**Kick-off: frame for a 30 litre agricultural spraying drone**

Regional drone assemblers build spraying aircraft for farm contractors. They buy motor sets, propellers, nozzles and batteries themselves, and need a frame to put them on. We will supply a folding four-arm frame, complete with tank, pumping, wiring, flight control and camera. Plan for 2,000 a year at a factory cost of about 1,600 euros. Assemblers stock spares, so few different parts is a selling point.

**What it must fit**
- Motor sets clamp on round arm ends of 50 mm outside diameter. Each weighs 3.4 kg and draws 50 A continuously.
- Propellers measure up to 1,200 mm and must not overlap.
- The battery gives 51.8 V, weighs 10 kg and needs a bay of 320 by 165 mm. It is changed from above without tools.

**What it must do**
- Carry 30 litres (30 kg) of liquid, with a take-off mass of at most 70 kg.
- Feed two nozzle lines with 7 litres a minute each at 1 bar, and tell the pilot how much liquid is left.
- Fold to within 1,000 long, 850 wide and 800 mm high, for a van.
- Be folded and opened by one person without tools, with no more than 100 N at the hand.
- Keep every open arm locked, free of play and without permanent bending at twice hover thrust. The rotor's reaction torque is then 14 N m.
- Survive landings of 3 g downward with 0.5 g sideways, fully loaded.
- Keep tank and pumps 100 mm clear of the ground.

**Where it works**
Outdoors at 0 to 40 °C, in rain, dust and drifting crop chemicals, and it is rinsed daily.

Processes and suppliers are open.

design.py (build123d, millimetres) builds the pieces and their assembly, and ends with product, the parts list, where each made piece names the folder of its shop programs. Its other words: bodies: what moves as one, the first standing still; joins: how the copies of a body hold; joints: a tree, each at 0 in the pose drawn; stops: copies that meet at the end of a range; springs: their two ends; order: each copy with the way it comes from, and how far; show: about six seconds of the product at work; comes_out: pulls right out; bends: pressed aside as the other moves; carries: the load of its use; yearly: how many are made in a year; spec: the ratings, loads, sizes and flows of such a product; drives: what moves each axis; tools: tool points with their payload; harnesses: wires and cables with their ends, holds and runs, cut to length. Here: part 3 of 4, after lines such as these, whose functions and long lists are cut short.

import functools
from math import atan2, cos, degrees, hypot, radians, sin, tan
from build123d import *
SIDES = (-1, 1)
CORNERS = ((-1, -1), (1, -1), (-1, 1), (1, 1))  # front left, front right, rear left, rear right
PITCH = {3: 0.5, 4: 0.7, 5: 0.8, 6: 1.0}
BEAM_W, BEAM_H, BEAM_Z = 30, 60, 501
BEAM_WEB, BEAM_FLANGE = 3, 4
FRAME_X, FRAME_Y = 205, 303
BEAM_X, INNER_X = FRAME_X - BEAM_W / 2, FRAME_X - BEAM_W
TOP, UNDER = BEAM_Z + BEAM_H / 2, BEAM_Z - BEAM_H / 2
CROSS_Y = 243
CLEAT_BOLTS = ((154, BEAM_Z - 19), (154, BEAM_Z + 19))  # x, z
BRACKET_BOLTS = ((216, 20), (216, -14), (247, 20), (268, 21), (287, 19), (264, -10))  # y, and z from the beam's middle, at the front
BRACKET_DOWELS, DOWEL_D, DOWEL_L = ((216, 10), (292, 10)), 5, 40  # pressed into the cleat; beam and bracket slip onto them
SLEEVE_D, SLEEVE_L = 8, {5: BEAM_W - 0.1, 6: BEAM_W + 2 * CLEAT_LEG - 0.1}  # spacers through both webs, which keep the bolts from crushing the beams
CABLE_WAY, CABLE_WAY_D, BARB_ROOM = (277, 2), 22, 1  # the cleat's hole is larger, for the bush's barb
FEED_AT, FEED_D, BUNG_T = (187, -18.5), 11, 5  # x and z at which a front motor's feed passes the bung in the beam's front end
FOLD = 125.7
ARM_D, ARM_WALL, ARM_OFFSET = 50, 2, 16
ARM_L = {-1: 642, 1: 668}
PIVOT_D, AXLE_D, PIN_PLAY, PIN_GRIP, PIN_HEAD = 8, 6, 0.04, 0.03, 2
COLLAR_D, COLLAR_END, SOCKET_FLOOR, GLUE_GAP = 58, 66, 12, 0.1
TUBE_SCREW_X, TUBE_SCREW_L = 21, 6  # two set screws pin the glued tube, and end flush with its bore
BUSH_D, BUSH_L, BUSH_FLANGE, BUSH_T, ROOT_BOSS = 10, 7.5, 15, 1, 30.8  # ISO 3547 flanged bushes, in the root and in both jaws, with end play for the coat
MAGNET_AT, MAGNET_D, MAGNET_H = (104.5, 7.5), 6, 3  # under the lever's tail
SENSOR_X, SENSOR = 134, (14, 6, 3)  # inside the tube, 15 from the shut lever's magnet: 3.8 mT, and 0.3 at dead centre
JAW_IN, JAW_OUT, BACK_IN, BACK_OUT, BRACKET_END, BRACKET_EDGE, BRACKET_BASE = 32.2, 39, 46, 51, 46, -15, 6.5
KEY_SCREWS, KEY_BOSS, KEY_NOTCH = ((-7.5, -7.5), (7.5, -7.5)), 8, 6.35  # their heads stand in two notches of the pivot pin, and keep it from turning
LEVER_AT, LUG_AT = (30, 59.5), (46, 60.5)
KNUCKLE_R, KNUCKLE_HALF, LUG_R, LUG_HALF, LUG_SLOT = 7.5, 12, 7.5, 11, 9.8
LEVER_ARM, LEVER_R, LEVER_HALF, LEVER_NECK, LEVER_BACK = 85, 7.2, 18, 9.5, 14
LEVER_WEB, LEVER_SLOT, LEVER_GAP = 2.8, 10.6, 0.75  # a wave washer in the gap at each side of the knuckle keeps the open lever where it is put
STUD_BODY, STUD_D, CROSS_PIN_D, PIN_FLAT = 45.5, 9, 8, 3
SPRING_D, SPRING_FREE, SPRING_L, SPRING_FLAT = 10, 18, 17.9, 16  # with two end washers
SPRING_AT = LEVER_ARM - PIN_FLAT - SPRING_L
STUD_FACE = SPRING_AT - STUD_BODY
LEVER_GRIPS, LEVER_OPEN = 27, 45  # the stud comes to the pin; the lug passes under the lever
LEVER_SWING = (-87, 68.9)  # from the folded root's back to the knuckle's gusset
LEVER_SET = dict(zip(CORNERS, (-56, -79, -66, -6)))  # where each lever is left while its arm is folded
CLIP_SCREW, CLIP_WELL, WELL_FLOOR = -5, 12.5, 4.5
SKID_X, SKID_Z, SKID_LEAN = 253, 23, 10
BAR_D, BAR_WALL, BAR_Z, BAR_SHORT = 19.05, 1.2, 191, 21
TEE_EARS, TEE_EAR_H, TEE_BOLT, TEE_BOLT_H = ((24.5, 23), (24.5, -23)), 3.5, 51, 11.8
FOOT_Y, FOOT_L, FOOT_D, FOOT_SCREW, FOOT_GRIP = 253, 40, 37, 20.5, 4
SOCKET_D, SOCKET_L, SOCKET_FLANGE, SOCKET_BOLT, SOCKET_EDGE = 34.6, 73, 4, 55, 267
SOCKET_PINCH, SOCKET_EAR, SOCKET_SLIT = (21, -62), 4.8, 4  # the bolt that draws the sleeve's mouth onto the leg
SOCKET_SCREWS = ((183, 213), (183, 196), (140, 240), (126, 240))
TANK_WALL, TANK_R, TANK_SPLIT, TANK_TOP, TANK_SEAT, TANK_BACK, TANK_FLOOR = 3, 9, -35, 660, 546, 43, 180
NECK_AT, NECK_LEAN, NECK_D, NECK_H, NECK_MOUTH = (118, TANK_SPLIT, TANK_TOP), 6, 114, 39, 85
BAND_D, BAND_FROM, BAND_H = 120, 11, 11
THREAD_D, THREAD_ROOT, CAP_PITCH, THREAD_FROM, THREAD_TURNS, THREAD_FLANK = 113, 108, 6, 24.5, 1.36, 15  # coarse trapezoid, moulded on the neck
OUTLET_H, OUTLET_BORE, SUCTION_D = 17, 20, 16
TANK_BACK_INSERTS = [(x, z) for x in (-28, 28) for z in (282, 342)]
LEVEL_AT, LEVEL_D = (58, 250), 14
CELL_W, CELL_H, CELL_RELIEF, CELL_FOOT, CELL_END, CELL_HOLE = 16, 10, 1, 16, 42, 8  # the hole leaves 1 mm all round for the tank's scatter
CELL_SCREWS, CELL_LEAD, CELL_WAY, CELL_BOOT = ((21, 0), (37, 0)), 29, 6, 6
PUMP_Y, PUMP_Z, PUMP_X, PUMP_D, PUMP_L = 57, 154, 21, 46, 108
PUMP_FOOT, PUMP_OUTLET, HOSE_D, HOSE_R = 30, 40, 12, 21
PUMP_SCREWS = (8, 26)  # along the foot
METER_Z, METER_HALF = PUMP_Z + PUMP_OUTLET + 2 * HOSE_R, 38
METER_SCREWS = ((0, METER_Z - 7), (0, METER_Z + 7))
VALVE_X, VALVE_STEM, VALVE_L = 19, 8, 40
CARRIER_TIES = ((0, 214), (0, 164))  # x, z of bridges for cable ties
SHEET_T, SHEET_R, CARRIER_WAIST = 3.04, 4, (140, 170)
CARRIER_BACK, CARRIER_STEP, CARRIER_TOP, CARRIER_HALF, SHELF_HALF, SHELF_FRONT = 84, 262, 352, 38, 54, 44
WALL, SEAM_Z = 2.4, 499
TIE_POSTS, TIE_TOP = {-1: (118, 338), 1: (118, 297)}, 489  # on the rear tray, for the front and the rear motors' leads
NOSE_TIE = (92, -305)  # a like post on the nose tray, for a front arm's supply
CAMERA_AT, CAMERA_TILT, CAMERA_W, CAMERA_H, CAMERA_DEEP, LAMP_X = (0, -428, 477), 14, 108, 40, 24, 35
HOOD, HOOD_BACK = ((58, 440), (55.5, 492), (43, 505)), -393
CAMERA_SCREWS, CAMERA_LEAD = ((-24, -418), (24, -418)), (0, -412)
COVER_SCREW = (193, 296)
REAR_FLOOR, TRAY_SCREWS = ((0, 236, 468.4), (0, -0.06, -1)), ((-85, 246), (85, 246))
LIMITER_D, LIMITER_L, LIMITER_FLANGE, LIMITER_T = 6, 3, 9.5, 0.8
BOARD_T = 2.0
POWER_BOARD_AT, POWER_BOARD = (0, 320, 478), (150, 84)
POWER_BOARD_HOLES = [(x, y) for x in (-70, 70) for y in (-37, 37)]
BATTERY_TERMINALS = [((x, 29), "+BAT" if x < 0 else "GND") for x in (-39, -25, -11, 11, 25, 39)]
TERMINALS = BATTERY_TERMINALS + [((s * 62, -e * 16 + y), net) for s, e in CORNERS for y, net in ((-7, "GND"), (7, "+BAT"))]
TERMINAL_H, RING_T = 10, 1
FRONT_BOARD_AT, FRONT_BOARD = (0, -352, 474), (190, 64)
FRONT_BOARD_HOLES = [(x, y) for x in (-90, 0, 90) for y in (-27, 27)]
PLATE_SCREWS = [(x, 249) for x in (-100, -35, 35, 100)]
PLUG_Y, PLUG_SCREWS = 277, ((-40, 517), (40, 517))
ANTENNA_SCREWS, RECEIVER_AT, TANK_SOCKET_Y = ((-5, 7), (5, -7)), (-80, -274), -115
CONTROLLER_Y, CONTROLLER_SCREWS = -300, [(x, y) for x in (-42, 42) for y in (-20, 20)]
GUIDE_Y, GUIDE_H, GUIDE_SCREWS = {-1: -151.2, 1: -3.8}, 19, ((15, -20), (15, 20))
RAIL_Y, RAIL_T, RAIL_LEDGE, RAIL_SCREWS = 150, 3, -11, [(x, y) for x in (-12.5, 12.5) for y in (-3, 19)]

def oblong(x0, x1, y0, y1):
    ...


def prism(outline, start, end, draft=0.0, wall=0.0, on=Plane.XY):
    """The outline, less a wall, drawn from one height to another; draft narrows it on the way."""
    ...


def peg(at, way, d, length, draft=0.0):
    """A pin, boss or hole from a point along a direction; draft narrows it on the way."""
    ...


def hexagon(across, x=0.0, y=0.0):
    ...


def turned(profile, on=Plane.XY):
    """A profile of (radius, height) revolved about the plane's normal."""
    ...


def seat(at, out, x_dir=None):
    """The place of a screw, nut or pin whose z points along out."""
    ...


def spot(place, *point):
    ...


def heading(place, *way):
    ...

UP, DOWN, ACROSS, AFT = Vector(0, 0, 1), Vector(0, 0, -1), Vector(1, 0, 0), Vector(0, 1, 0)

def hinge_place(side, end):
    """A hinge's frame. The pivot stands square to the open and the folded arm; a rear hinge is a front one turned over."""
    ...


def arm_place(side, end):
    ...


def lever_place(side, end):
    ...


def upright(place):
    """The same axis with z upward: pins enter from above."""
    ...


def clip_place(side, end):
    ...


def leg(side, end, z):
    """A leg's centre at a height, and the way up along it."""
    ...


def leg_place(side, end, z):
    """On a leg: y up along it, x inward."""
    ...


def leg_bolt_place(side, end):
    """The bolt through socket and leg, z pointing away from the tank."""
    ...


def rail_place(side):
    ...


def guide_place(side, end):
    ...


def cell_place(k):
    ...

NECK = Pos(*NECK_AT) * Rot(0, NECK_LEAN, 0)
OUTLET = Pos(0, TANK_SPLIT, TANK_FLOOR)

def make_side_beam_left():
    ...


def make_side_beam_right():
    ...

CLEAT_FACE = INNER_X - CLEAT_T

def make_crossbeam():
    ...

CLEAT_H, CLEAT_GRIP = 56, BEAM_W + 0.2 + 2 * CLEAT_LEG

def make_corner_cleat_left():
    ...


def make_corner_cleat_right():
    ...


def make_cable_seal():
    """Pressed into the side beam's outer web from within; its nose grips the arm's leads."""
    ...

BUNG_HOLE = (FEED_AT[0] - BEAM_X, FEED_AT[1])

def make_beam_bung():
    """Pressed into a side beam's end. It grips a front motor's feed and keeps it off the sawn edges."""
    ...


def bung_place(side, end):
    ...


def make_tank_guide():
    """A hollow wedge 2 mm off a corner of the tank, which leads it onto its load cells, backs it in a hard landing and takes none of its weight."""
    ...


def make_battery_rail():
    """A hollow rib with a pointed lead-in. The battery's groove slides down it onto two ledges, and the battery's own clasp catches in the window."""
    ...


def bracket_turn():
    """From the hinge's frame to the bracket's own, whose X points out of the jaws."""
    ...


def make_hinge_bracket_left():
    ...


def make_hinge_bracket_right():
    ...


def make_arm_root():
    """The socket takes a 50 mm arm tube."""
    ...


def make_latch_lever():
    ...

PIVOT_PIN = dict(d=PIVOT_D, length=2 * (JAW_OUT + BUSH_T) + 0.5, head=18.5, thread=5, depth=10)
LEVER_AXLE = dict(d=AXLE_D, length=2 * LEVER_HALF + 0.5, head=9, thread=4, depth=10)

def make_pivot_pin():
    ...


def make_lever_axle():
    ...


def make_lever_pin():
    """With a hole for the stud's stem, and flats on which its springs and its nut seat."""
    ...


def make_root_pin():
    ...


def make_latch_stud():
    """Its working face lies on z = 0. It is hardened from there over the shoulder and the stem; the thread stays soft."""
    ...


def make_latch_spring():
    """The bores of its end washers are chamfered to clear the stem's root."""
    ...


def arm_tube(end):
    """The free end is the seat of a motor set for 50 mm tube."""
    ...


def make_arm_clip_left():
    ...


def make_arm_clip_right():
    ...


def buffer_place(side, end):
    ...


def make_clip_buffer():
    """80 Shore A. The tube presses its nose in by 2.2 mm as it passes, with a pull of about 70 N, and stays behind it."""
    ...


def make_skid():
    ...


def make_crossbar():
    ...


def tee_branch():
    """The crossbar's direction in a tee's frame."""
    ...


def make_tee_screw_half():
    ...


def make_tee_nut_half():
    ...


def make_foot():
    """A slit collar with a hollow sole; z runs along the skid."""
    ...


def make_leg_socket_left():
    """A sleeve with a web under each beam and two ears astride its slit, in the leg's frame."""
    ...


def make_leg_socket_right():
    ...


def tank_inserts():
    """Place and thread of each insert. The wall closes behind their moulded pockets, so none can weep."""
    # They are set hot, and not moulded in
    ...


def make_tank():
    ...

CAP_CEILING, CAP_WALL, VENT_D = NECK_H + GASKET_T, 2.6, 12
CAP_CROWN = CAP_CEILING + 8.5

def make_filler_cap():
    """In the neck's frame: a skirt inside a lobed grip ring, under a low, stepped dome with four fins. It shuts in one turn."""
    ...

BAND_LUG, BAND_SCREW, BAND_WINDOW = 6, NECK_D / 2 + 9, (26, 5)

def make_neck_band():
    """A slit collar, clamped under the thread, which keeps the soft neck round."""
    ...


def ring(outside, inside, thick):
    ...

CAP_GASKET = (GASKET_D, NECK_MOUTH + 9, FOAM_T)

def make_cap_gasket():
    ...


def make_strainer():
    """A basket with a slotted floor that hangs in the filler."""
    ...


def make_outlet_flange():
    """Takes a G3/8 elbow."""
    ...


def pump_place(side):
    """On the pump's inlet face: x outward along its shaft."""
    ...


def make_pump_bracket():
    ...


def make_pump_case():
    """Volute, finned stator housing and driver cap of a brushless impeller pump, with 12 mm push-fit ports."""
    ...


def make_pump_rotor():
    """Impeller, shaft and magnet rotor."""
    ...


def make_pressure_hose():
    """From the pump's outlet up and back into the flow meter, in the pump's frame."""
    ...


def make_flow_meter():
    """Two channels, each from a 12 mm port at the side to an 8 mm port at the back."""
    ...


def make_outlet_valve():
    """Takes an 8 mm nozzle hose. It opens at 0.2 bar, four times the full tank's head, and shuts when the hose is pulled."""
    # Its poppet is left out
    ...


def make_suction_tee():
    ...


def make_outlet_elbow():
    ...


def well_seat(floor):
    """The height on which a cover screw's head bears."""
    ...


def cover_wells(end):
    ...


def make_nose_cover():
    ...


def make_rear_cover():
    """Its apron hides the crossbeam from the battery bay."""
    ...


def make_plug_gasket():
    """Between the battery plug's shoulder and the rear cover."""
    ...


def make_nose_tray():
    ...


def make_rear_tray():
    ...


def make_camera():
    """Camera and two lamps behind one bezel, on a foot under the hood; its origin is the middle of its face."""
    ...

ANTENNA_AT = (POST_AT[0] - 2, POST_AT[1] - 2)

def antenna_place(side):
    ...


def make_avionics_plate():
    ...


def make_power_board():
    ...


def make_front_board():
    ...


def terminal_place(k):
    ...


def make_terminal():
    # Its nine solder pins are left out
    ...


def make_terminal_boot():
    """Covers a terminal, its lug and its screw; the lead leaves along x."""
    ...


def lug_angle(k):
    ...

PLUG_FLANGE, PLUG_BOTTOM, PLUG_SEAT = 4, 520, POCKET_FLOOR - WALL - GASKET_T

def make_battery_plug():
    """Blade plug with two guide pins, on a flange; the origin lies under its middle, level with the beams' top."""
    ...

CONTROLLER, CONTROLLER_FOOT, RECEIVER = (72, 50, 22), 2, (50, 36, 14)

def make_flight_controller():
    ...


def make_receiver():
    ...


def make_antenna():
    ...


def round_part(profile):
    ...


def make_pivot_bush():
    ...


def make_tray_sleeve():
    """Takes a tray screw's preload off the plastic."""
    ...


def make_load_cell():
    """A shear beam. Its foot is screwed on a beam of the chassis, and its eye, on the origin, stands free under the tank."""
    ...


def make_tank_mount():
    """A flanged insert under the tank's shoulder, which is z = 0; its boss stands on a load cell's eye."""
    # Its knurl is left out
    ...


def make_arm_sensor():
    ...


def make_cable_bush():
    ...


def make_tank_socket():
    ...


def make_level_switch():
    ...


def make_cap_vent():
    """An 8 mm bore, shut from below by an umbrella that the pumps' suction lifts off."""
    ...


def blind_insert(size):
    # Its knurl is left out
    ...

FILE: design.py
# ---------------------------------------------------------------- standard parts
@functools.cache
def screw(name):
    """Head on z = 0, shank toward -z."""
    standard, size = name.split()
    d, length = (float(v) for v in size.lstrip("M").split("x"))
    if standard == "ISO4762":
        r, k, key = 0.75 * d + 0.5, d, {3: 2.5, 4: 3, 5: 4, 6: 5}[d]
        head = [(d / 2, 0), (r, 0), (r, 0.9 * k), (0.9 * r, k)]
    elif standard == "ISO4026":
        k, key, head = 0, d / 2, [(d / 2, 0)]
    elif standard == "ISO10642":
        k, key = 0, 0.6 * d
        head = [(d / 2, -0.62 * d), (1.12 * d, 0)]
    else:
        r, k, key = {2.9: (2.75, 2.4, 2), 3: (2.85, 1.65, 2), 4: (3.8, 2.2, 2.5), 5: (4.75, 2.75, 3), 6: (5.25, 3.3, 4)}[d]
        head = [(d / 2, 0), (r, 0), (r, 0.15 * k), (0.9 * r, 0.4 * k), (0.47 * r, k)]
    with BuildPart() as part:
        add(turned([(0, -length), (0.38 * d, -length), (d / 2, 0.12 * d - length), *head, (0, k)]))
        add(prism(hexagon(key), k - key / 2, k), mode=Mode.SUBTRACT)
    return part.part


@functools.cache
def locknut(d):
    across, body, height = {3: (5.5, 2.4, 4), 4: (7, 3.2, 5), 5: (8, 4.7, 6.2), 6: (10, 5.2, 7)}[d]
    with BuildPart() as nut:
        add([prism(hexagon(across), 0, body), peg((0, 0, body), UP, across - 0.4, height - body, 14)])
        add(peg((0, 0, 0), UP, d, height), mode=Mode.SUBTRACT)
    return nut.part


# ---------------------------------------------------------------- fasteners and their places
FLIP = Rot(180, 0, 0)
WASHER = (12, 6.4, 1.6)  # ISO 7089 M6
WAVE_WASHER = (12, 6.4, LEVER_GAP + 0.1)  # DIN 137 B6 at its fitted height; its waves are left out
PIVOT_SHIM = (14, PIVOT_D, 0.35)  # a pack at each side of the root, picked to suit the painted hinge
BAND = NECK * Pos(0, 0, BAND_FROM) * Rot(0, 0, -88)


def foot_place(side, end):
    return Pos(side * SKID_X, end * FOOT_Y, SKID_Z) * Rot(90, 0, 0)


def corner_seat(side, end, x, at, out=1):
    """On the axis of one of the holes that pass a corner."""
    return seat((side * x, end * at[0], BEAM_Z - end * at[1]), ACROSS * side * out)


def magnet_place(side, end):
    return lever_place(side, end) * seat((MAGNET_AT[0], MAGNET_AT[1] + 0.2, 0), AFT)


def sensor_place(side, end):
    chord = ((ARM_D / 2 - ARM_WALL) ** 2 - (SENSOR[1] / 2) ** 2) ** 0.5
    return arm_place(side, end) * seat((SENSOR_X, ARM_OFFSET + chord, 0), -AFT, ACROSS)


def on_stud(side, end, along):
    return lever_place(side, end) * seat((along, 0, 0), ACROSS, AFT)


def pivot_top(side, end):
    """On the upper plate of a bracket, with the key screws toward -y."""
    hinge = hinge_place(side, end)
    return hinge * Rot(0, 0 if heading(hinge, 0, 0, 1).Z > 0 else 180, 0) * Pos(0, 0, JAW_OUT)


def bush_places(side, end):
    """The root's upper and lower bush, then the bracket's."""
    return [upright(hinge_place(side, end)) * turn * Pos(0, 0, z) for z in (ROOT_BOSS, JAW_OUT) for turn in (Rot(0, 0, 0), FLIP)]


def pinch_place(side, end):
    return leg_bolt_place(side, end) * Pos(side * end * SOCKET_PINCH[0], SOCKET_PINCH[1] + SOCKET_BOLT, -SOCKET_EAR - 0.16) * FLIP


def through(places, grip):
    """The nuts' places for bolts that grip so much."""
    return [place * Pos(0, 0, -grip) * FLIP for place in places]


# Thread lock is a nylon patch, which doesn't crack the plastics.
# Rail screws and pinch bolts are tightened to 0.6 N m (750 N): the beam's web strips at 1.9 kN, and a socket's ear yields at 1.2 kN.
# Clip screws take 0.9 N m (900 N) and strip at 2.2 kN; an arm that leaves its clip pulls them with 250 N.
SCREWS = {
    "Cleat bolt": ("ISO7380 M6x45", [seat((s * x, e * (CROSS_Y + CLEAT_GRIP / 2), z), AFT * e) for s, e in CORNERS for x, z in CLEAT_BOLTS]),
    "Bracket bolt, thread lock": ("ISO10642 M5x45", [corner_seat(*c, FRAME_X + BRACKET_BASE - 0.1, at) for c in CORNERS for at in BRACKET_BOLTS]),
    "Clip screw, thread lock": ("ISO4762 M5x8", [clip_place(*c) * seat((WELL_FLOOR, CLIP_SCREW, 0), ACROSS) for c in CORNERS]),
    "Rail screw, thread lock": ("ISO7380 M4x6", [rail_place(s) * Pos(*at, RAIL_T) for s in SIDES for at in RAIL_SCREWS]),
    "Guide screw, thread lock": ("ISO7380 M3x6", [guide_place(*c) * Pos(*at, RAIL_T) for c in CORNERS for at in GUIDE_SCREWS]),
    "Cell screw, thread lock": ("ISO7380 M4x16", [cell_place(k) * Pos(*at, CELL_H) for k in range(3) for at in CELL_SCREWS]),

    "Mount bolt, thread lock": ("ISO4762 M6x20", [cell_place(k) * Pos(0, 0, CELL_RELIEF - WASHER[2]) * FLIP for k in range(3)]),
    "Key screw, thread lock": ("ISO4762 M3x6", [pivot_top(*c) * Pos(*at) for c in CORNERS for at in KEY_SCREWS]),
    "Socket screw, thread lock": ("ISO4762 M4x8", [seat((s * x, e * y, UNDER - SOCKET_FLANGE), DOWN) for s, e in CORNERS for x, y in SOCKET_SCREWS]),
    "Leg bolt": ("ISO7380 M4x45", [leg_bolt_place(*c) * Pos(0, 0, SOCKET_D / 2 + 0.21) for c in CORNERS]),
    "Pinch bolt": ("ISO4762 M4x30", [pinch_place(*c) for c in CORNERS]),
    "Tee screw": ("ISO4762 M3x12", [leg_place(*c, BAR_Z) * Pos(*at, TEE_EAR_H) for c in CORNERS for at in TEE_EARS]),
    "Crossbar bolt": ("ISO4762 M4x30", [leg_place(*c, BAR_Z) * Pos(tee_branch() * TEE_BOLT + UP * TEE_BOLT_H) for c in CORNERS]),
    "Foot screw": ("ISO4762 M3x12", [foot_place(s, e) * seat((s * FOOT_GRIP, FOOT_SCREW, 0), ACROSS * s) for s, e in CORNERS]),
    "Tube screw, thread lock": (f"ISO4026 M5x{TUBE_SCREW_L}", [arm_place(*c) * seat((TUBE_SCREW_X, ARM_OFFSET, s * (ARM_D / 2 - ARM_WALL + TUBE_SCREW_L)), UP * s) for c in CORNERS for s in SIDES]),
    "Pivot screw, thread lock": ("ISO7380 M5x8", [upright(hinge_place(*c)) * Pos(0, 0, JAW_OUT + BUSH_T - PIVOT_PIN["length"]) * FLIP for c in CORNERS]),
    "Axle screw, thread lock": ("ISO7380 M4x8", [upright(lever_place(*c)) * Pos(0, 0, LEVER_HALF - LEVER_AXLE["length"]) * FLIP for c in CORNERS]),
    "Tray screw, thread lock": ("ISO7380 M4x8", [seat((x, e * y, UNDER - LIMITER_L - LIMITER_T), DOWN) for e in SIDES for x, y in TRAY_SCREWS]),
    "Board screw": ("TAPPING 2.9x9.5", [Pos(*centre) * Pos(*at, BOARD_T) for centre, holes in ((FRONT_BOARD_AT, FRONT_BOARD_HOLES), (POWER_BOARD_AT, POWER_BOARD_HOLES)) for at in holes]),
    "Camera screw, thread lock": ("ISO7380 M3x8", [Pos(*at, HOOD[-1][1] + WALL) for at in CAMERA_SCREWS]),
    "Plug screw, thread lock": ("ISO7380 M3x8", [seat((x, CROSS_Y + BEAM_W / 2 + PLUG_FLANGE, z), AFT) for x, z in PLUG_SCREWS]),
    "Terminal screw, thread lock": ("ISO7380 M5x8", [terminal_place(k + 1) * Pos(0, 0, RING_T) for k in range(len(TERMINALS))]),
    "Plate screw, thread lock": ("ISO7380 M4x8", [Pos(x, -y, TOP + SHEET_T) for x, y in PLATE_SCREWS]),
    "Controller screw, thread lock": ("ISO7380 M3x6", [Pos(x, CONTROLLER_Y + y, TOP + SHEET_T + CONTROLLER_FOOT) for x, y in CONTROLLER_SCREWS]),
    "Antenna screw, thread lock": ("ISO7380 M3x8", [antenna_place(s) * Pos(*at, -SHEET_T) * FLIP for s in SIDES for at in ANTENNA_SCREWS]),
    "Cover screw": ("TAPPING 2.9x9.5", [Pos(*at, well_seat(floor)) for e in SIDES for at, floor in cover_wells(e) if floor < TOP]),
    "Deck screw, thread lock": ("ISO7380 M3x8", [Pos(s * COVER_SCREW[0], e * COVER_SCREW[1], well_seat(TOP)) for s, e in CORNERS]),
    "Band screw": ("ISO4762 M3x16", [BAND * seat((BAND_SCREW, -BAND_LUG, BAND_H / 2), -AFT)]),
    "Pump screw, thread lock": ("ISO7380 M4x8", [pump_place(s) * Pos(x, 0, -PUMP_FOOT - SHEET_T) * FLIP for s in SIDES for x in PUMP_SCREWS]),
    "Meter screw, thread lock": ("ISO7380 M4x8", [seat((x, CARRIER_BACK + SHEET_T, z), AFT) for x, z in METER_SCREWS]),
    "Tank screw, thread lock": ("ISO7380 M4x8", [seat((x, TANK_BACK + SHEET_T, z), AFT) for x, z in TANK_BACK_INSERTS]),
}
NUTS = {
    "Cleat nut": (6, through(SCREWS["Cleat bolt"][1], CLEAT_GRIP)),
    "Stud nut": (4, [on_stud(*c, LEVER_ARM + PIN_FLAT) for c in CORNERS]),
    "Pinch nut": (4, through(SCREWS["Pinch bolt"][1], SOCKET_EAR + SOCKET_D / 2 + 0.11)),
    "Leg nut": (4, through(SCREWS["Leg bolt"][1], SOCKET_D + 0.42)),
    "Tee nut": (3, through(SCREWS["Tee screw"][1], 2 * TEE_EAR_H)),
    "Crossbar nut": (4, through(SCREWS["Crossbar bolt"][1], 2 * TEE_BOLT_H)),
    "Foot nut": (3, through(SCREWS["Foot screw"][1], 2 * FOOT_GRIP)),
    "Band nut": (3, through(SCREWS["Band screw"][1], 2 * BAND_LUG)),
}


def copies(part, places):
    return [place * part for place in places]


def at_corners(part, place):
    return copies(part, [place(*corner) for corner in CORNERS])


def screws(name):
    return copies(screw(SCREWS[name][0]), SCREWS[name][1])


def nuts(name):
    return copies(locknut(NUTS[name][0]), NUTS[name][1])


if __name__ == "__main__":
    tube_seat = Pos(SOCKET_FLOOR, ARM_OFFSET)
    assembly = Compound(children=[
        Pos(-BEAM_X, 0, BEAM_Z) * make_side_beam_left(),  # Side beam left-1
        Pos(BEAM_X, 0, BEAM_Z) * make_side_beam_right(),  # Side beam right-1
        *copies(make_crossbeam(), [Rot(0, 0, a) * Pos(0, CROSS_Y, BEAM_Z) for a in (180, 0)]),  # Crossbeam
        *copies(make_corner_cleat_left(), [Pos(-INNER_X, e * CROSS_Y, BEAM_Z) * Rot(90 + 90 * e, 0, 0) for e in SIDES]),  # Corner cleat left
        *copies(make_corner_cleat_right(), [Pos(INNER_X, e * CROSS_Y, BEAM_Z) * Rot(90 + 90 * e, 0, 0) for e in SIDES]),  # Corner cleat right
        *copies(ring(SLEEVE_D - 0.02, 6.3, SLEEVE_L[6]), [seat((s * x, e * (CROSS_Y + SLEEVE_L[6] / 2), z), AFT * -e) for s, e in CORNERS for x, z in CLEAT_BOLTS]),  # Cleat spacer
        *copies(ring(SLEEVE_D, 5.3, SLEEVE_L[5]), [corner_seat(*c, FRAME_X - 0.05, at, -1) for c in CORNERS for at in BRACKET_BOLTS]),  # Bracket spacer
        *copies(round_part(oblong(0, DOWEL_D / 2, 0, DOWEL_L)), [corner_seat(*c, CLEAT_FACE, at) for c in CORNERS for at in BRACKET_DOWELS]),  # Corner dowel
        *copies(make_hinge_bracket_left(), [hinge_place(-1, e) * Rot(0, 0, -bracket_turn()) for e in SIDES]),  # Hinge bracket left
        *copies(make_hinge_bracket_right(), [hinge_place(1, e) * Rot(0, 0, -bracket_turn()) for e in SIDES]),  # Hinge bracket right
        *at_corners(make_cable_seal(), lambda s, e: corner_seat(s, e, FRAME_X - BEAM_WEB, CABLE_WAY, -1)),  # Cable seal
        *at_corners(make_cable_bush(), lambda s, e: corner_seat(s, e, CLEAT_FACE, CABLE_WAY, -1)),  # Cable bush
        *at_corners(make_beam_bung(), bung_place),  # Beam bung
        *at_corners(make_arm_sensor(), sensor_place),  # Arm sensor
        *copies(make_arm_clip_left(), [clip_place(-1, e) for e in SIDES]),  # Arm clip left
        *copies(make_arm_clip_right(), [clip_place(1, e) for e in SIDES]),  # Arm clip right
        *at_corners(make_clip_buffer(), buffer_place),  # Clip buffer
        *copies(make_battery_rail(), [rail_place(s) for s in SIDES]),  # Battery rail
        *at_corners(make_tank_guide(), guide_place),  # Tank guide
        *copies(make_load_cell(), [cell_place(k) for k in range(3)]),  # Load cell
        *copies(ring(*WASHER), [cell_place(k) * Pos(0, 0, CELL_RELIEF) * FLIP for k in range(3)]),  # Mount washer
        Pos(BEAM_X, TANK_SOCKET_Y, UNDER) * make_tank_socket(),  # Tank socket-1
        *at_corners(make_arm_root(), arm_place),  # Arm root
        *copies(arm_tube(-1), [arm_place(s, -1) * tube_seat for s in SIDES]),  # Front arm tube
        *copies(arm_tube(1), [arm_place(s, 1) * tube_seat for s in SIDES]),  # Rear arm tube
        *at_corners(round_part(oblong(0, MAGNET_D / 2, 0, MAGNET_H)), magnet_place),  # Magnet
        *copies(make_pivot_bush(), [place for c in CORNERS for place in bush_places(*c)]),  # Pivot bush
        *copies(ring(*PIVOT_SHIM), [hinge_place(*c) * turn * Pos(0, 0, JAW_IN - PIVOT_SHIM[2]) for c in CORNERS for turn in (Rot(0, 0, 0), FLIP)]),  # Pivot shim
        *at_corners(make_pivot_pin(), lambda s, e: pivot_top(s, e) * Pos(0, 0, BUSH_T)),  # Pivot pin
        *at_corners(make_latch_lever(), lever_place),  # Latch lever
        *at_corners(make_lever_axle(), lambda s, e: upright(lever_place(s, e)) * Pos(0, 0, LEVER_HALF)),  # Lever axle
        *copies(ring(*WAVE_WASHER), [lever_place(*c) * turn * Pos(0, 0, KNUCKLE_HALF) for c in CORNERS for turn in (Rot(0, 0, 0), FLIP)]),  # Wave washer
        *at_corners(make_root_pin(), lambda s, e: arm_place(s, e) * Pos(*LUG_AT)),  # Root pin
        *at_corners(make_latch_stud(), lambda s, e: on_stud(s, e, STUD_FACE)),  # Latch stud
        *at_corners(make_latch_spring(), lambda s, e: on_stud(s, e, SPRING_AT)),  # Latch spring
        *at_corners(make_lever_pin(), lambda s, e: lever_place(s, e) * Pos(LEVER_ARM, 0, 0)),  # Lever pin
        *copies(make_skid(), [Rot(0, 0, a) for a in (0, 180)]),  # Skid
        *at_corners(make_foot(), foot_place),  # Foot
        *copies(make_leg_socket_left(), [leg_place(s, s, UNDER) for s in SIDES]),  # Leg socket left
        *copies(make_leg_socket_right(), [leg_place(s, -s, UNDER) for s in SIDES]),  # Leg socket right
        *copies(make_crossbar(), [seat((0, leg(1, e, BAR_Z)[0].Y, BAR_Z), heading(leg_place(1, e, BAR_Z), 0, 0, 1), ACROSS) for e in SIDES]),  # Crossbar
        *at_corners(make_tee_screw_half(), lambda s, e: leg_place(s, e, BAR_Z)),  # Tee screw half
        *at_corners(make_tee_nut_half(), lambda s, e: leg_place(s, e, BAR_Z)),  # Tee nut half
        make_nose_tray(),  # Nose tray-1
        make_nose_cover(),  # Nose cover-1
        make_rear_tray(),  # Rear tray-1
        make_rear_cover(),  # Rear cover-1
        *copies(make_tray_sleeve(), [place * FLIP for place in SCREWS["Tray screw, thread lock"][1]]),  # Tray sleeve
        Pos(*CAMERA_AT) * make_camera(),  # Camera-1
        Pos(*FRONT_BOARD_AT) * make_front_board(),  # Front board-1
        Pos(*POWER_BOARD_AT) * make_power_board(),  # Power board-1
        *copies(make_terminal(), [terminal_place(k + 1) for k in range(len(TERMINALS))]),  # Terminal
        *copies(make_terminal_boot(), [terminal_place(k + 1) * Rot(0, 0, lug_angle(k + 1)) for k in range(len(TERMINALS))]),  # Terminal boot
        Pos(0, PLUG_Y, TOP) * make_battery_plug(),  # Battery plug-1
        Pos(0, PLUG_Y, PLUG_SEAT) * make_plug_gasket(),  # Plug gasket-1
        Pos(0, 0, TOP) * make_avionics_plate(),  # Avionics plate-1
        Pos(0, CONTROLLER_Y, TOP + SHEET_T) * make_flight_controller(),  # Flight controller-1
        Pos(*RECEIVER_AT, TOP + SHEET_T) * make_receiver(),  # Receiver-1
        *copies(make_antenna(), [antenna_place(s) for s in SIDES]),  # Antenna
        make_tank(),  # Tank-1
        *copies(blind_insert(3), [place for place, size in tank_inserts() if size == 3]),  # Side insert
        *copies(blind_insert(4), [place for place, size in tank_inserts() if size == 4]),  # Sump insert
        *copies(make_tank_mount(), [place for place, size in tank_inserts() if size == 6]),  # Mount insert
        seat((LEVEL_AT[0], TANK_BACK, LEVEL_AT[1]), AFT) * make_level_switch(),  # Level switch-1
        BAND * make_neck_band(),  # Neck band-1
        NECK * Pos(0, 0, NECK_H) * make_strainer(),  # Strainer-1
        NECK * make_filler_cap(),  # Filler cap-1
        NECK * Pos(0, 0, CAP_CEILING - CAP_GASKET[2]) * make_cap_gasket(),  # Cap gasket-1
        NECK * Pos(0, 0, CAP_CROWN - 2) * make_cap_vent(),  # Cap vent-1
        OUTLET * make_outlet_flange(),  # Outlet flange-1
        Pos(0, TANK_SPLIT, PUMP_Z) * make_outlet_elbow(),  # Outlet elbow-1
        seat((0, TANK_SPLIT + 16, PUMP_Z), AFT) * ring(SUCTION_D, SUCTION_D - 4, PUMP_Y - TANK_SPLIT - 32),  # Suction hose-1
        Pos(0, PUMP_Y, PUMP_Z) * make_suction_tee(),  # Suction tee-1
        make_pump_bracket(),  # Pump bracket-1
        *copies(make_pump_case(), [pump_place(s) for s in SIDES]),  # Pump case
        *copies(make_pump_rotor(), [pump_place(s) for s in SIDES]),  # Pump rotor
        *copies(make_pressure_hose(), [pump_place(s) for s in SIDES]),  # Pressure hose
        Pos(0, PUMP_Y, METER_Z) * make_flow_meter(),  # Flow meter-1
        *copies(make_outlet_valve(), [seat((s * VALVE_X, CARRIER_BACK, METER_Z), AFT) for s in SIDES]),  # Outlet valve
        *screws("Cleat bolt"),  # Cleat bolt
        *screws("Bracket bolt, thread lock"),  # Bracket bolt, thread lock
        *screws("Clip screw, thread lock"),  # Clip screw, thread lock
        *screws("Rail screw, thread lock"),  # Rail screw, thread lock
        *screws("Guide screw, thread lock"),  # Guide screw, thread lock
        *screws("Cell screw, thread lock"),  # Cell screw, thread lock
        *screws("Mount bolt, thread lock"),  # Mount bolt, thread lock
        *screws("Key screw, thread lock"),  # Key screw, thread lock
        *screws("Socket screw, thread lock"),  # Socket screw, thread lock
        *screws("Leg bolt"),  # Leg bolt
        *screws("Tee screw"),  # Tee screw
        *screws("Crossbar bolt"),  # Crossbar bolt
        *screws("Foot screw"),  # Foot screw
        *screws("Tube screw, thread lock"),  # Tube screw, thread lock
        *screws("Pivot screw, thread lock"),  # Pivot screw, thread lock
        *screws("Axle screw, thread lock"),  # Axle screw, thread lock
        *screws("Pinch bolt"),  # Pinch bolt
        *screws("Tray screw, thread lock"),  # Tray screw, thread lock
        *screws("Board screw"),  # Board screw
        *screws("Camera screw, thread lock"),  # Camera screw, thread lock
        *screws("Plug screw, thread lock"),  # Plug screw, thread lock
        *screws("Terminal screw, thread lock"),  # Terminal screw, thread lock
        *screws("Plate screw, thread lock"),  # Plate screw, thread lock
        *screws("Controller screw, thread lock"),  # Controller screw, thread lock
        *screws("Antenna screw, thread lock"),  # Antenna screw, thread lock
        *screws("Cover screw"),  # Cover screw
        *screws("Deck screw, thread lock"),  # Deck screw, thread lock
        *screws("Band screw"),  # Band screw
        *screws("Pump screw, thread lock"),  # Pump screw, thread lock
        *screws("Meter screw, thread lock"),  # Meter screw, thread lock
        *screws("Tank screw, thread lock"),  # Tank screw, thread lock
        *nuts("Cleat nut"),  # Cleat nut
        *nuts("Stud nut"),  # Stud nut
        *nuts("Pinch nut"),  # Pinch nut
        *nuts("Leg nut"),  # Leg nut
        *nuts("Tee nut"),  # Tee nut
        *nuts("Crossbar nut"),  # Crossbar nut
        *nuts("Foot nut"),  # Foot nut
        *nuts("Band nut"),  # Band nut
    ])


# ---------------------------------------------------------------- names
HAND, END = {-1: "left", 1: "right"}, {-1: "front", 1: "rear"}
NUMBERED = [(n, *corner) for n, corner in enumerate(CORNERS, 1)]


def corner_name(side, end):
    return f"{END[end]} {HAND[side]}"


def tube_name(side, end):
    return f"{END[end].title()} arm tube-{1 + (side > 0)}"


def clip_name(side, end):
    return f"Arm clip {HAND[side]}-{1 + (end > 0)}"


def bracket_name(side, end):
    return f"Hinge bracket {HAND[side]}-{1 + (end > 0)}"


def every(name, count):
    return [f"{name}-{k}" for k in range(1, count + 1)]


# ---------------------------------------------------------------- wiring
VOLTS, MOTOR_AMPS = 51.8, 50  # 2600 W a motor without end
MOTOR_WIRE = "AWG8 silicone"  # 200 C, bears 68 A without end in a housing
TAIL, TAIL_R, TAIL_TURNS = 90, 15, 3.5  # an arm's leads draw so far out of its tube, and lie in it in an open coil
TAIL_FROM = 215  # where the latch sensor's lead leaves the braid and turns back
TIE_Z = TIE_TOP + FEED_D / 2 + 0.5
LINK_PINS = ["VBAT", "GND", "+5V", "PWM3", "PWM4", "ARM3", "ARM4", "NOZZLE"]
PUMP_PINS = ["VPUMP1", "GND", "VPUMP2", "GND"]
TANK_PINS = ["+5V_T", "GND", "PUMP1_T", "PUMP2_T", "FLOW1_T", "FLOW2_T", "LEVEL_T"]
CAMERA_PINS = ["+12V", "GND", "LAMP_RETURN", "VIDEO"]
RADIO_PINS = ["VRADIO", "GND", "VIDEO"]
CELL_PINS = ["+5V", "GND", "CELL+", "CELL-"]
CONTROLLER_PINS = (["+5V_FC", "GND", "PWM1", "PWM3", "PWM4", "ARM1", "ARM3", "ARM4"], ["SCK", "DOUT", "NOZZLE", "LAMP", "VSENSE"],
                   ["PWM2", "ARM2", "PUMP1", "PUMP2", "FLOW1", "FLOW2", "LEVEL"])
COLOURS = {"GND": "black", "+BAT": "red", "CELL+": "green", **dict.fromkeys(("+5V", "+5V_FC", "+5V_T", "+12V"), "red"),
           **dict.fromkeys(("VBAT", "VRADIO", "VPUMP1", "VPUMP2", "VNOZZLE3", "VNOZZLE4"), "orange")}
FRONT_SOCKETS = ["link", "tank", "camera", "radio", "controller A", "controller B", "controller C", "arm 1", "arm 2", "cell 1", "cell 2", "cell 3"]
SEALED_PLUG = {"amps": 3, "mm2": 0.34, "keyed": "colour and reach"}  # JST JWPF, 100 V, IPX7
# Leads that stay under the covers take other series, so that on each board like plugs have like pins.
INNER_SOCKETS = {"link": "XA", "camera": "XA", "controller A": "GH", "controller B": "GH", "controller C": "GH"}
REAR_SOCKETS = ["arm 3", "arm 4", "link", "pumps"]
TRAYS_ON, ARMS_ON, AVIONICS_ON = "Tray screw, thread lock-4", "Axle screw, thread lock-4", "Plate screw, thread lock-1"


def arm_pins(n):
    """Latch sensor and throttle; a rear arm also serves a spinning-disc nozzle."""
    return ["+5V", "GND", f"ARM{n}", f"PWM{n}", "GND", *((f"VNOZZLE{n}", "GND", "NOZZLE") if n > 2 else ())]


def front(socket):
    return {"board": "Front board-1", "ref": f"J{FRONT_SOCKETS.index(socket) + 1}", **({} if socket in INNER_SOCKETS else SEALED_PLUG)}


def rear(socket):
    return {"board": "Power board-1", "ref": f"J{len(TERMINALS) + REAR_SOCKETS.index(socket) + 1}", **({} if socket in INNER_SOCKETS else SEALED_PLUG)}


def lead(on, at, out, by="lead", **more):
    return {"on": on, "by": by, "at": list(at), "out": list(out), **more}


def wire(net, start, finish, size="AWG26", amps=0.05):
    return [net, start, finish, f"{size} {COLOURS.get(net, 'white')}", amps]


def straight(name, a, b, nets, length, way, after=ARMS_ON, size="AWG26", amps=(), cover="sleeve"):
    """A harness that joins two ends pin for pin."""
    return {"name": name, "after": after, "ends": {"a": a, "b": b}, "runs": [{"via": ["a", length, *map(list, way), "b"], "cover": cover}],
            "wires": [wire(net, f"a.{k + 1}", f"b.{k + 1}", size, *amps[k:k + 1]) for k, net in enumerate(nets)]}


def on_side(side, *points):
    return [[side * x, y, z] for x, y, z in points]


def motor_pair(start, finish):
    return [wire(net, f"{start}.{k}", f"{finish}.{k}", MOTOR_WIRE, MOTOR_AMPS) for k, net in enumerate(("GND", "+BAT"), 1)]


def motor_lugs(n, side):
    # The two ring lugs lie on two neighbouring terminals, of which the end names one
    k = len(BATTERY_TERMINALS) + 2 * n
    minus, plus = terminal_place(k - 1).position, terminal_place(k).position
    return lead(f"Terminal-{k}", (minus + plus) / 2, ACROSS * side, "ring M5", row=list(UP), pins={"1": list(minus), "2": list(plus)})


def lug_tie(side, end):
    x, y = TIE_POSTS[end]
    return {"tie": "Rear tray-1", "at": [side * x, y, TIE_Z], "along": [side, 0, 0]}


def bullets(side, out, **more):
    """Shrouded 7 mm bullet plugs of the AS150 kind, at which a front arm parts from its feed."""
    return {"by": "bullet", "at": [side * 130, -335, 486], "out": [side * out, 0, 0], "row": list(UP), "pitch": 11, "amps": 150, "mm2": 10, **more}


def feed_harness(n, side):
    """A front motor's supply, sleeved, from the power board through the side beam into the nose."""
    bungs = {END[e]: {"by": f"Beam bung-{n + 1 + e}", "at": list(spot(bung_place(side, e), *BUNG_HOLE, BUNG_T / 2)), "along": list(AFT)} for e in SIDES}
    in_beam = on_side(side, (190, 264, 521), (195, 216, 503), (195, 120, 503), (195, -120, 508), (195, -216, 499), (190, -264, 481))
    return {"name": f"Feed {n}", "after": TRAYS_ON, "ends": {"lugs": motor_lugs(n, side), "plugs": bullets(side, 1, mates=f"Arm {n}.supply", fitted_in_place=True)},
            "holds": {"tie": lug_tie(side, -1), **bungs}, "wires": motor_pair("lugs", "plugs"),
            "runs": [{"via": ["lugs", 46, "tie", 97, *on_side(side, (172, 330, 512)), "rear", 614, *in_beam, "front", 64, *on_side(side, (178, -324, 484)), "plugs"], "cover": "sleeve"}]}


def arm_harness(n, side, end):
    """Supply and signals for a motor set, and the latch sensor's lead. They slide in the tube as the arm folds."""
    arm, seal, mouth = arm_place(side, end), corner_seat(side, end, FRAME_X + BRACKET_BASE / 2, CABLE_WAY).position, SOCKET_FLOOR + ARM_L[end]
    if end < 0:
        supply = [48, "tie", 140, *on_side(side, (102, -281, 494), (124, -276, 494), (165, -280, 501))]
        tie = {"tie": "Nose tray-1", "at": [side * NOSE_TIE[0], NOSE_TIE[1], TIE_Z], "along": list(AFT)}
        signals = [135, *on_side(side, (60, -305, 520), (78, -270, 505)), "mount", 105, *on_side(side, (165, -273, 497))]
    else:
        supply = [46, "tie", 97, *on_side(side, (165, 280, 499))]
        tie = lug_tie(side, end)
        signals = [105, *on_side(side, (55, 280, 522), (80, 264, 516)), "mount", 105, *on_side(side, (168, 273, 505))]
    in_root = [list(spot(arm, *at)) for at in ((-17, -4, 0), (0, 12, 0), (60, ARM_OFFSET, 0))]
    points = round(4 * TAIL_TURNS)
    coil = [list(spot(arm * Pos(TAIL_FROM + (mouth - TAIL_FROM - 50) * k / points, ARM_OFFSET) * Rot(90 * k, 0, 0), 0, -TAIL_R, 0)) for k in range(points + 1)]
    nets = arm_pins(n)
    wires = [wire(net, f"signals.{k}", f"sensor.{k}" if k <= 3 else f"motor.{k - 1}", *(("AWG22 silicone", 1.2) if k in (6, 7) else ("AWG26 silicone",))) for k, net in enumerate(nets, 1)]
    return {"name": f"Arm {n}", "after": ARMS_ON, "wires": motor_pair("supply", "motor") + wires,
            "ends": {"supply": bullets(side, -1, mates=f"Feed {n}.plugs") if end < 0 else motor_lugs(n, side),
                     "signals": (front if end < 0 else rear)(f"arm {n}") | {"fitted_in_place": True},
                     "sensor": lead(f"Arm sensor-{n}", spot(sensor_place(side, end), SENSOR[0] / 2, 0, SENSOR[2] / 2), heading(arm, 1, 0, 0)),
                     "motor": {"by": "open", "body": f"{corner_name(side, end)} arm", "at": list(spot(arm, mouth - 10, ARM_OFFSET, 0)), "out": list(heading(arm, -1, 0, 0))}},
            "holds": {"seal": {"by": f"Cable seal-{n}", "at": list(seal), "along": [side, 0, 0]}, "tie": tie, "branch": {"at": coil[0], "along": list(heading(arm, 1, 0, 0))},
                      "mount": {"by": "tape", "on": f"Crossbeam-{1 + (end > 0)}", "at": [side * 112, end * (CROSS_Y + BEAM_W / 2 + 2.6), BEAM_Z + 11 * end], "along": [side, 0, 0]}},
            "runs": [{"via": ["supply", *supply, "seal"], "cover": "sleeve"}, {"via": ["signals", *signals, "seal"], "cover": "sleeve"},
                     {"via": ["seal", TAIL_FROM + 52, *in_root, "branch", mouth - TAIL_FROM - 30 + TAIL, *coil[1:], "motor"], "cover": "braid"},
                     {"via": ["branch", 125, *(list(spot(arm, TAIL_FROM - x, ARM_OFFSET + y, z)) for x, y, z in ((20, -8, 17), (34, 10, 8), (48, 10, -15))), "sensor"], "cover": "sleeve"}]}


def cell_harness(k):
    side = (-1, 1, 0)[k]
    way = (on_side(side, (189, 28, 515), (183, -5, 515), (183, -170, 508), (183, -216, 505), (184, -255, 511), (172, -275, 509.5), (140, -275, 513), (85, -305, 520)) if side
           else [(0, -247, 515), (0, -262, 513), (12, -305, 520)])
    return straight(f"Load cell {k + 1}", lead(f"Load cell-{k + 1}", spot(cell_place(k), CELL_LEAD, 0, -CELL_BOOT), DOWN, pitch=1), front(f"cell {k + 1}") | {"fitted_in_place": True},
                    CELL_PINS, 487 if side else 124, way)


def through_beam(side, end):
    """The way of a signal loom from inside a side beam through the bush to a board."""
    if end < 0:
        return on_side(side, (183, -170, 498), (183, -216, 497), (184, -252, 503), (172, -271, 504), (135, -270, 507), (90, -300, 512), (78, -340, 522))
    return on_side(side, (183, 170, 502), (183, 216, 502), (184, 252, 495), (172, 271.5, 495), (135, 273, 501), (75, 295, 520))


def socket_harness():
    """The pumps' supplies come from the power board, each behind its own fuse; the signals go to the front board."""
    wires = [wire(net, f"socket.{k}", f"power.{k}", "AWG22", 0.6) for k, net in enumerate(PUMP_PINS, 1)]
    wires += [wire(net, f"socket.{len(PUMP_PINS) + k}", f"signals.{k}") for k, net in enumerate(TANK_PINS, 1)]
    return {"name": "Tank socket", "after": ARMS_ON, "wires": wires,
            "ends": {"socket": lead("Tank socket-1", (BEAM_X, TANK_SOCKET_Y, UNDER + 7), UP, pitch=1), "power": rear("pumps"), "signals": front("tank")},
            "runs": [{"via": ["socket", length, *through_beam(1, end), name], "cover": "sleeve"} for name, end, length in (("power", 1, 610), ("signals", -1, 365))]}


def battery_harness(k, x, net):
    return {"name": f"Battery lead {k}", "after": TRAYS_ON, "runs": [["plug", 68 if abs(x) > 30 else 63, "board"]], "wires": [wire(net, "plug.1", "board.1", "AWG6 silicone", round(4 * MOTOR_AMPS / 3))],
            "ends": {"plug": lead("Battery plug-1", (0.74 * x, PLUG_Y + 11, PLUG_BOTTOM + 5), AFT),
                     "board": lead(f"Terminal-{k}", terminal_place(k).position, -AFT, "ring M5", row=list(UP))}}

def tank_harness():
    """Pumps, flow meter and level switch part from the frame at one plug."""
    back, pins = CARRIER_BACK + SHEET_T + 3.5, PUMP_PINS + TANK_PINS
    wires = [wire(net, f"plug.{len(PUMP_PINS) + k}", f"splices.{k}") for k, net in enumerate(TANK_PINS[:2], 1)]
    for n, side in enumerate(SIDES, 1):
        wires += [wire(pins[2 * n + k - 3], f"plug.{2 * n + k - 2}", f"{HAND[side]}.{k}", "AWG22", 0.6) for k in (1, 2)]
    for unit in ("meter", "level"):
        wires += [wire(net, f"splices.{k}", f"{unit}.{k}") for k, net in enumerate(TANK_PINS[:2], 1)]
    wires += [wire(net, f"plug.{pins.index(net) + 1}", to) for net, to in zip(TANK_PINS[2:], ("left.3", "right.3", "meter.3", "meter.4", "level.3"))]
    runs = [["plug", 445, [185, -90, 350], [160, -10, 335], [130, 50, 330], [30, 85, 300], [0, 93, 255], "upper"], ["upper", 25.5, "splices"], ["splices", 25.5, "lower"],
            ["upper", 135, [6, 99, 240], [22, 101, 262], [52, 90, 254], "level"],
            ["lower", 140, [25, 97, 148], [50, 90, 178], [30, 74, 198], "meter"], *(["lower", 130, [s * 25, 97, 135], [s * 80, 102, 150], HAND[s]] for s in SIDES)]
    return {"name": "Tank", "after": "@tank", "wires": wires, "runs": [{"via": via, "cover": "braid"} for via in runs],
            "ends": {"plug": lead("Tank socket-1", (BEAM_X, TANK_SOCKET_Y, UNDER - 13), DOWN, "M17 12"), "splices": {"by": "splice", "at": [0, back + 2, 189], "along": list(DOWN)},
                     "level": lead("Level switch-1", (LEVEL_AT[0], TANK_BACK + 14, LEVEL_AT[1]), AFT), "meter": lead("Flow meter-1", (22, 74, METER_Z - 13), DOWN),
                     **{HAND[s]: lead(f"Pump case-{k}", spot(pump_place(s), 73, s * (PUMP_D / 2 - 1), 0), AFT) for k, s in enumerate(SIDES, 1)}},
            "holds": {name: {"tie": "Pump bracket-1", "at": [x, back, z], "along": list(DOWN)} for name, (x, z) in zip(("upper", "lower"), CARRIER_TIES)}}


def avionics_harnesses():
    w, d, h = CONTROLLER
    deck = TOP + SHEET_T
    looms = [straight(f"Controller {name}", front(f"controller {name}"), lead("Flight controller-1", (x, CONTROLLER_Y - d / 2, deck + h / 2), -AFT, f"JST GH {len(nets)}", row=list(ACROSS)),
                      nets, 80, [(x, -352, 528)], AVIONICS_ON, amps=amps, cover="tape")
             for name, x, nets, amps in zip("ABC", (-20, 1, 22), CONTROLLER_PINS, ((0.4, 0.4), (), ()))]
    looms.append(straight("Receiver", lead("Receiver-1", (RECEIVER_AT[0] + RECEIVER[0] / 2, RECEIVER_AT[1] + 8, deck + 7), ACROSS),
                          lead("Flight controller-1", (-20, CONTROLLER_Y + d / 2, deck + h / 2), AFT, "JST GH 4", row=list(ACROSS)), ["GND", "SBUS", "UPLINK", "DOWNLINK"], 50, [(-30, -256, 543)], AVIONICS_ON))
    looms.append(straight("Radio", lead("Receiver-1", (RECEIVER_AT[0] + 5, RECEIVER_AT[1] - RECEIVER[1] / 2, deck + 3), -AFT), front("radio"), RADIO_PINS, 110,
                          [(-70, -325, 538), (-52, -338, 525)], AVIONICS_ON, amps=(0.1, 0.1)))
    return looms + [{"name": f"Antenna {k}", "after": AVIONICS_ON, "runs": [["a", 100, "b"]], "cables": [{"kind": "coax RG178", "d": 1.8, "from": "a", "to": "b"}],
                     "ends": {"a": lead(f"Antenna-{k}", (s * (ANTENNA_AT[0] - 13), ANTENNA_AT[1], deck + 6), ACROSS * -s),
                              "b": lead("Flight controller-1", (s * (w / 2 + 5), CONTROLLER_Y, deck + h / 2), ACROSS * s, "SMA")}} for k, s in enumerate(SIDES, 1)]


# Rails: 51.8 V, 200 A from the battery plug over the power board to the four motor sets; the pack has its own switch and protection.
# Each pump (0.6 A, 1.7 A at its peak, with its own driver) and each nozzle (1.2 A) has its own 3 A fuse and AWG22 pair from the power board.
# Another 3 A fuse feeds the front board alone: controller (5 V, 0.4 of 0.6 A), sensors (5 V, 0.13 of 0.5 A), and behind 0.5 A fuses of their
# own the radio (51.8 V, 0.08 A) and camera and lamps (12 V, 0.42 of 0.5 A). Diodes and resistors keep a wet tank plug's 52 V off the logic.
HARNESSES = [
    *(battery_harness(k, at[0], net) for k, (at, net) in enumerate(BATTERY_TERMINALS, 1)),
    *(feed_harness(n, side) for n, side in enumerate(SIDES, 1)),
    *(arm_harness(*corner) for corner in NUMBERED),
    *(cell_harness(k) for k in range(3)),
    straight("Link", rear("link"), front("link"), LINK_PINS, 908, through_beam(-1, 1)[::-1] + through_beam(-1, -1), size="AWG24", amps=(0.3, 0.3)),
    socket_harness(),
    straight("Camera", lead("Camera-1", (*CAMERA_LEAD, HOOD[-1][1]), UP), front("camera"), CAMERA_PINS, 90, [(0, -392, 526)], amps=(0.4, 0.1, 0.3)),
    *avionics_harnesses(),
    tank_harness(),
]


# ---------------------------------------------------------------- product
def made(material, finish, *names, **more):
    return {name: {"folder": name.lower().replace(" ", "_"), "material": material, "finish": finish, **more} for name in names}


def bought(what, grams, finish="black plastic", threads=(), **more):
    return {"bought": what, "grams": grams, "finish": finish, **({"threads": list(threads)} if threads else {}), **more}


def thread(male, d, start, end, pitch=None):
    return {"male": male, "d": d, "pitch": pitch or PITCH[d], "from": list(start), "to": list(end)}


def put(names, way=UP, travel=60):
    return {"put": [names] if isinstance(names, str) else list(names), "from": list(way), "travel": travel}


def fasten(name, which=None, more=4):
    """Steps that put screws or nuts in along their axes, those of one direction together."""
    ways = {}
    for k, place in enumerate({**SCREWS, **NUTS}[name][1], 1):
        if which is None or k in which:
            ways.setdefault(tuple(round(v, 5) + 0 for v in heading(place, 0, 0, 1)), []).append(f"{name}-{k}")
    length = float(SCREWS[name][0].split("x")[1]) if name in SCREWS else 4
    return [put(names, way, 1.5 * length + more) for way, names in ways.items()]


def at_corner(name, n, count):
    """The copies of a piece that one corner has."""
    return every(name, n * count)[-count:]


def chassis_steps():
    """Each side beam slips onto the cleats' dowels, and is bolted with its brackets before the other."""
    bolts, dowels, steps = len(BRACKET_BOLTS), len(BRACKET_DOWELS), []
    for k, side in enumerate(SIDES, 1):
        seals = [{"put": [f"Cable seal-{n}"], "path": [[-10 * s, 0, 0], [0, 60 * e, 0]]} for n, s, e in NUMBERED if s == side]
        cleats = [put(f"Corner cleat {HAND[s]}-{k}", ACROSS * s) for s in SIDES]
        steps += [{"group": f"side beam {k}", "steps": [{"put": [f"Side beam {HAND[side]}-1"]}, *seals]},
                  {"group": f"crossbeam {k}", "steps": [{"put": [f"Crossbeam-{k}"]}, *cleats, put(at_corner("Cleat spacer", k, 4), AFT * side),
                                                        *fasten("Cleat bolt", range(4 * k - 3, 4 * k + 1)), *fasten("Cleat nut", range(4 * k - 3, 4 * k + 1)),
                                                        *(put(at_corner("Corner dowel", n, dowels), ACROSS * s) for n, s, e in NUMBERED if e == side)]}]
    steps += [{"put": ["@side beam 1"]}, put("@crossbeam 1", ACROSS), put("@crossbeam 2", ACROSS)]
    for k, side in enumerate(SIDES, 1):
        if side > 0:
            steps.append(put("@side beam 2", ACROSS))
        for n, _, end in NUMBERED[k - 1::2]:
            steps += [put(at_corner("Bracket spacer", n, bolts), ACROSS * side), put(bracket_name(side, end), ACROSS * side),
                      {"put": at_corner("Bracket bolt, thread lock", n, bolts), "path": [[47 * side, 0, 0], [40 * side, 0, -2 * end]]}]
    for k, side in enumerate(SIDES, 1):
        steps.append(put([f"Battery rail-{k}", *(f"{name}-{n}" for name in ("Cable bush", "Tank guide") for n in (k, k + 2))], ACROSS * -side))
    return steps + [*fasten("Rail screw, thread lock", more=12), *fasten("Guide screw, thread lock", more=GUIDE_H), put(every("Load cell", 3)), *fasten("Cell screw, thread lock"),
                    put("Tank socket-1", DOWN), *(put(f"Beam bung-{n}", AFT * e, 20) for n, _, e in NUMBERED)]


def gear_steps():
    steps = []
    for k, side in enumerate(SIDES, 1):
        sockets = [put(f"Leg socket {'left' if side == end else 'right'}-{k}", leg(side, end, UNDER)[1], 80) for end in SIDES]
        bolts = [step for name in ("Foot screw", "Foot nut", "Leg bolt", "Leg nut", "Pinch bolt", "Pinch nut") for step in fasten(name, (k, k + 2))]
        steps += [{"group": f"skid {k}", "steps": [{"put": [f"Skid-{k}"]}, {"put": [f"Foot-{k}", f"Foot-{k + 2}"], "along": f"Skid-{k}"}, *sockets, *bolts]}, put(f"@skid {k}", DOWN)]
    steps += fasten("Socket screw, thread lock")
    for outer in (False, True):
        for n, (side, end) in enumerate(CORNERS, 1):
            screw_side = (side == end) == outer
            steps.append(put(f"Tee {'screw' if screw_side else 'nut'} half-{n}", heading(leg_place(side, end, BAR_Z), 0, 0, 1 if screw_side else -1), 30))
        if not outer:
            steps += [put(f"Crossbar-{k}", heading(leg_place(end, end, BAR_Z), 0, 0, 1), 40) for k, end in enumerate(SIDES, 1)]
    return steps + [step for name in ("Tee nut", "Tee screw", "Crossbar nut", "Crossbar bolt") for step in fasten(name)]


def arm_steps(n, side, end):
    hinge, arm, lever = hinge_place(side, end), arm_place(side, end), lever_place(side, end)
    pin, along = heading(upright(hinge), 0, 0, 1), heading(arm, 1, 0, 0)
    bushes = [put(name, heading(place, 0, 0, 1), 15) for name, place in zip(at_corner("Pivot bush", n, 4), bush_places(side, end))]
    return [{"group": f"arm {n}", "steps": [{"put": [tube_name(side, end)]}, {"put": [f"Arm sensor-{n}"], "path": [list(heading(arm, 0, -15, 0)), list(along * -150)]},
                                            put(f"Arm root-{n}", -along, 70), *fasten("Tube screw, thread lock", (2 * n - 1, 2 * n)), put(f"Root pin-{n}", pin, 40), *bushes[:2]]},
            *bushes[2:], put(at_corner("Pivot shim", n, 2), heading(arm, 0.2, 1, 0), 40), put(f"@arm {n}", heading(arm, 0.2, 1, 0), 110), put(f"Pivot pin-{n}", pin, 90), *fasten("Pivot screw, thread lock", [n]),
            *fasten("Key screw, thread lock", (2 * n - 1, 2 * n)),
            {"group": f"lever {n}", "steps": [{"put": [f"Latch lever-{n}"]}, put(f"Magnet-{n}", heading(magnet_place(side, end), 0, 0, -1), 10), put(f"Lever pin-{n}", pin, 25),
                                              put(f"Latch spring-{n}", heading(lever, 0, -1, 0), 20), put(f"Stud nut-{n}", heading(lever, 0, -1, 0), 20),
                                              put(f"Latch stud-{n}", heading(lever, -1, 0, 0), 105)]},
            put(at_corner("Wave washer", n, 2), heading(hinge, 1, 0, 0), 30), put(f"@lever {n}", heading(lever, 0.6, 0.8, 0), 40),
            put(f"Lever axle-{n}", pin, 50), *fasten("Axle screw, thread lock", [n])]


def tray_steps():
    terminals = {"group": "power board", "steps": [{"put": ["Power board-1"]}, put(every("Terminal", len(TERMINALS)))]}
    return [{"group": "nose tray", "steps": [{"put": ["Nose tray-1"]}, put("Camera-1", -AFT), *fasten("Camera screw, thread lock"), put("Front board-1"), *fasten("Board screw", range(1, 7))]},
            put("@nose tray", DOWN, 80), put("Battery plug-1", AFT), *fasten("Plug screw, thread lock"),
            {"group": "rear tray", "steps": [{"put": ["Rear tray-1"]}, terminals, put("@power board"), *fasten("Board screw", range(7, 11))]},
            put("@rear tray", DOWN, 80), put(every("Tray sleeve", 4), DOWN, 30), *fasten("Tray screw, thread lock")]


def cover_steps():
    return [*fasten("Terminal screw, thread lock"), put([*every("Terminal boot", len(TERMINALS)), "Plug gasket-1"]),
            {"group": "avionics", "steps": [{"put": ["Avionics plate-1"]}, put(["Flight controller-1", "Receiver-1", *every("Antenna", 2)]), *fasten("Controller screw, thread lock"), *fasten("Antenna screw, thread lock")]},
            put("@avionics"), *fasten("Plate screw, thread lock"), put(["Nose cover-1", "Rear cover-1"], UP, 120), *fasten("Cover screw"), *fasten("Deck screw, thread lock")]


def tank_steps():
    neck = heading(NECK, 0, 0, 1)
    pumps = [{"put": ["Pump bracket-1"]}, put(["Pump case-1", "Pump rotor-1"], -ACROSS), put("Suction tee-1", ACROSS, 20), put(["Pump case-2", "Pump rotor-2"], ACROSS),
             *fasten("Pump screw, thread lock"), put("Flow meter-1", -AFT), *fasten("Meter screw, thread lock"), put("Pressure hose-1", -ACROSS), put("Pressure hose-2", ACROSS),
             put("Suction hose-1", -AFT), put(every("Outlet valve", 2), AFT)]
    tank = [{"put": ["Tank-1"]}, put(every("Side insert", 6)[:3], -ACROSS), put(every("Side insert", 6)[3:], ACROSS), put([*every("Sump insert", 4), "Level switch-1"], AFT),
            put(every("Mount insert", 3), DOWN, 20), put("Outlet flange-1", DOWN), put("Outlet elbow-1", DOWN),
            {"group": "pumps", "steps": pumps}, put("@pumps", AFT, 100), *fasten("Tank screw, thread lock"),
            put("Neck band-1", neck), *fasten("Band screw"), *fasten("Band nut"), put("Strainer-1", neck, 80)]
    return [{"group": "tank", "steps": tank}, put("@tank", UP, 520), put(every("Mount washer", 3), DOWN, 70), *fasten("Mount bolt, thread lock", more=40),
            {"group": "cap", "steps": [{"put": ["Filler cap-1"]}, put("Cap gasket-1", -neck), put("Cap vent-1", neck)]}, dict(put("@cap", neck, 24), lead=CAP_PITCH, at=NECK.position)]


def hinge_joints(n, side, end):
    """The clip holds the folded arm. Shut, the springs hold the open root on its stop, and the lever past dead centre on the tube."""
    name, axis, stud, left_at = corner_name(side, end), heading(hinge_place(side, end), 0, 0, 1), on_stud(side, end, SPRING_AT), LEVER_SET[side, end]
    return [{"name": f"{name} fold", "type": "hinge", "on": "frame", "moves": f"{name} arm", "at": hinge_place(side, end).position, "axis": axis,
             "range": [0, FOLD], "after": {f"{name} latch": LEVER_OPEN - left_at}, "holds_by": [f"Clip buffer-{n}", tube_name(side, end)]},
            {"name": f"{name} latch", "type": "hinge", "on": "frame", "moves": f"{name} lever", "at": lever_place(side, end).position, "axis": axis,
             "range": [angle - left_at for angle in LEVER_SWING], "holds_by": [f"Wave washer-{2 * n}", f"Latch lever-{n}"]},
            {"name": f"{name} spring", "type": "slide", "on": f"{name} lever", "moves": f"{name} stud", "at": stud.position, "axis": heading(stud, 0, 0, 1),
             "range": [0, round(SPRING_L - SPRING_FLAT, 1)]}]
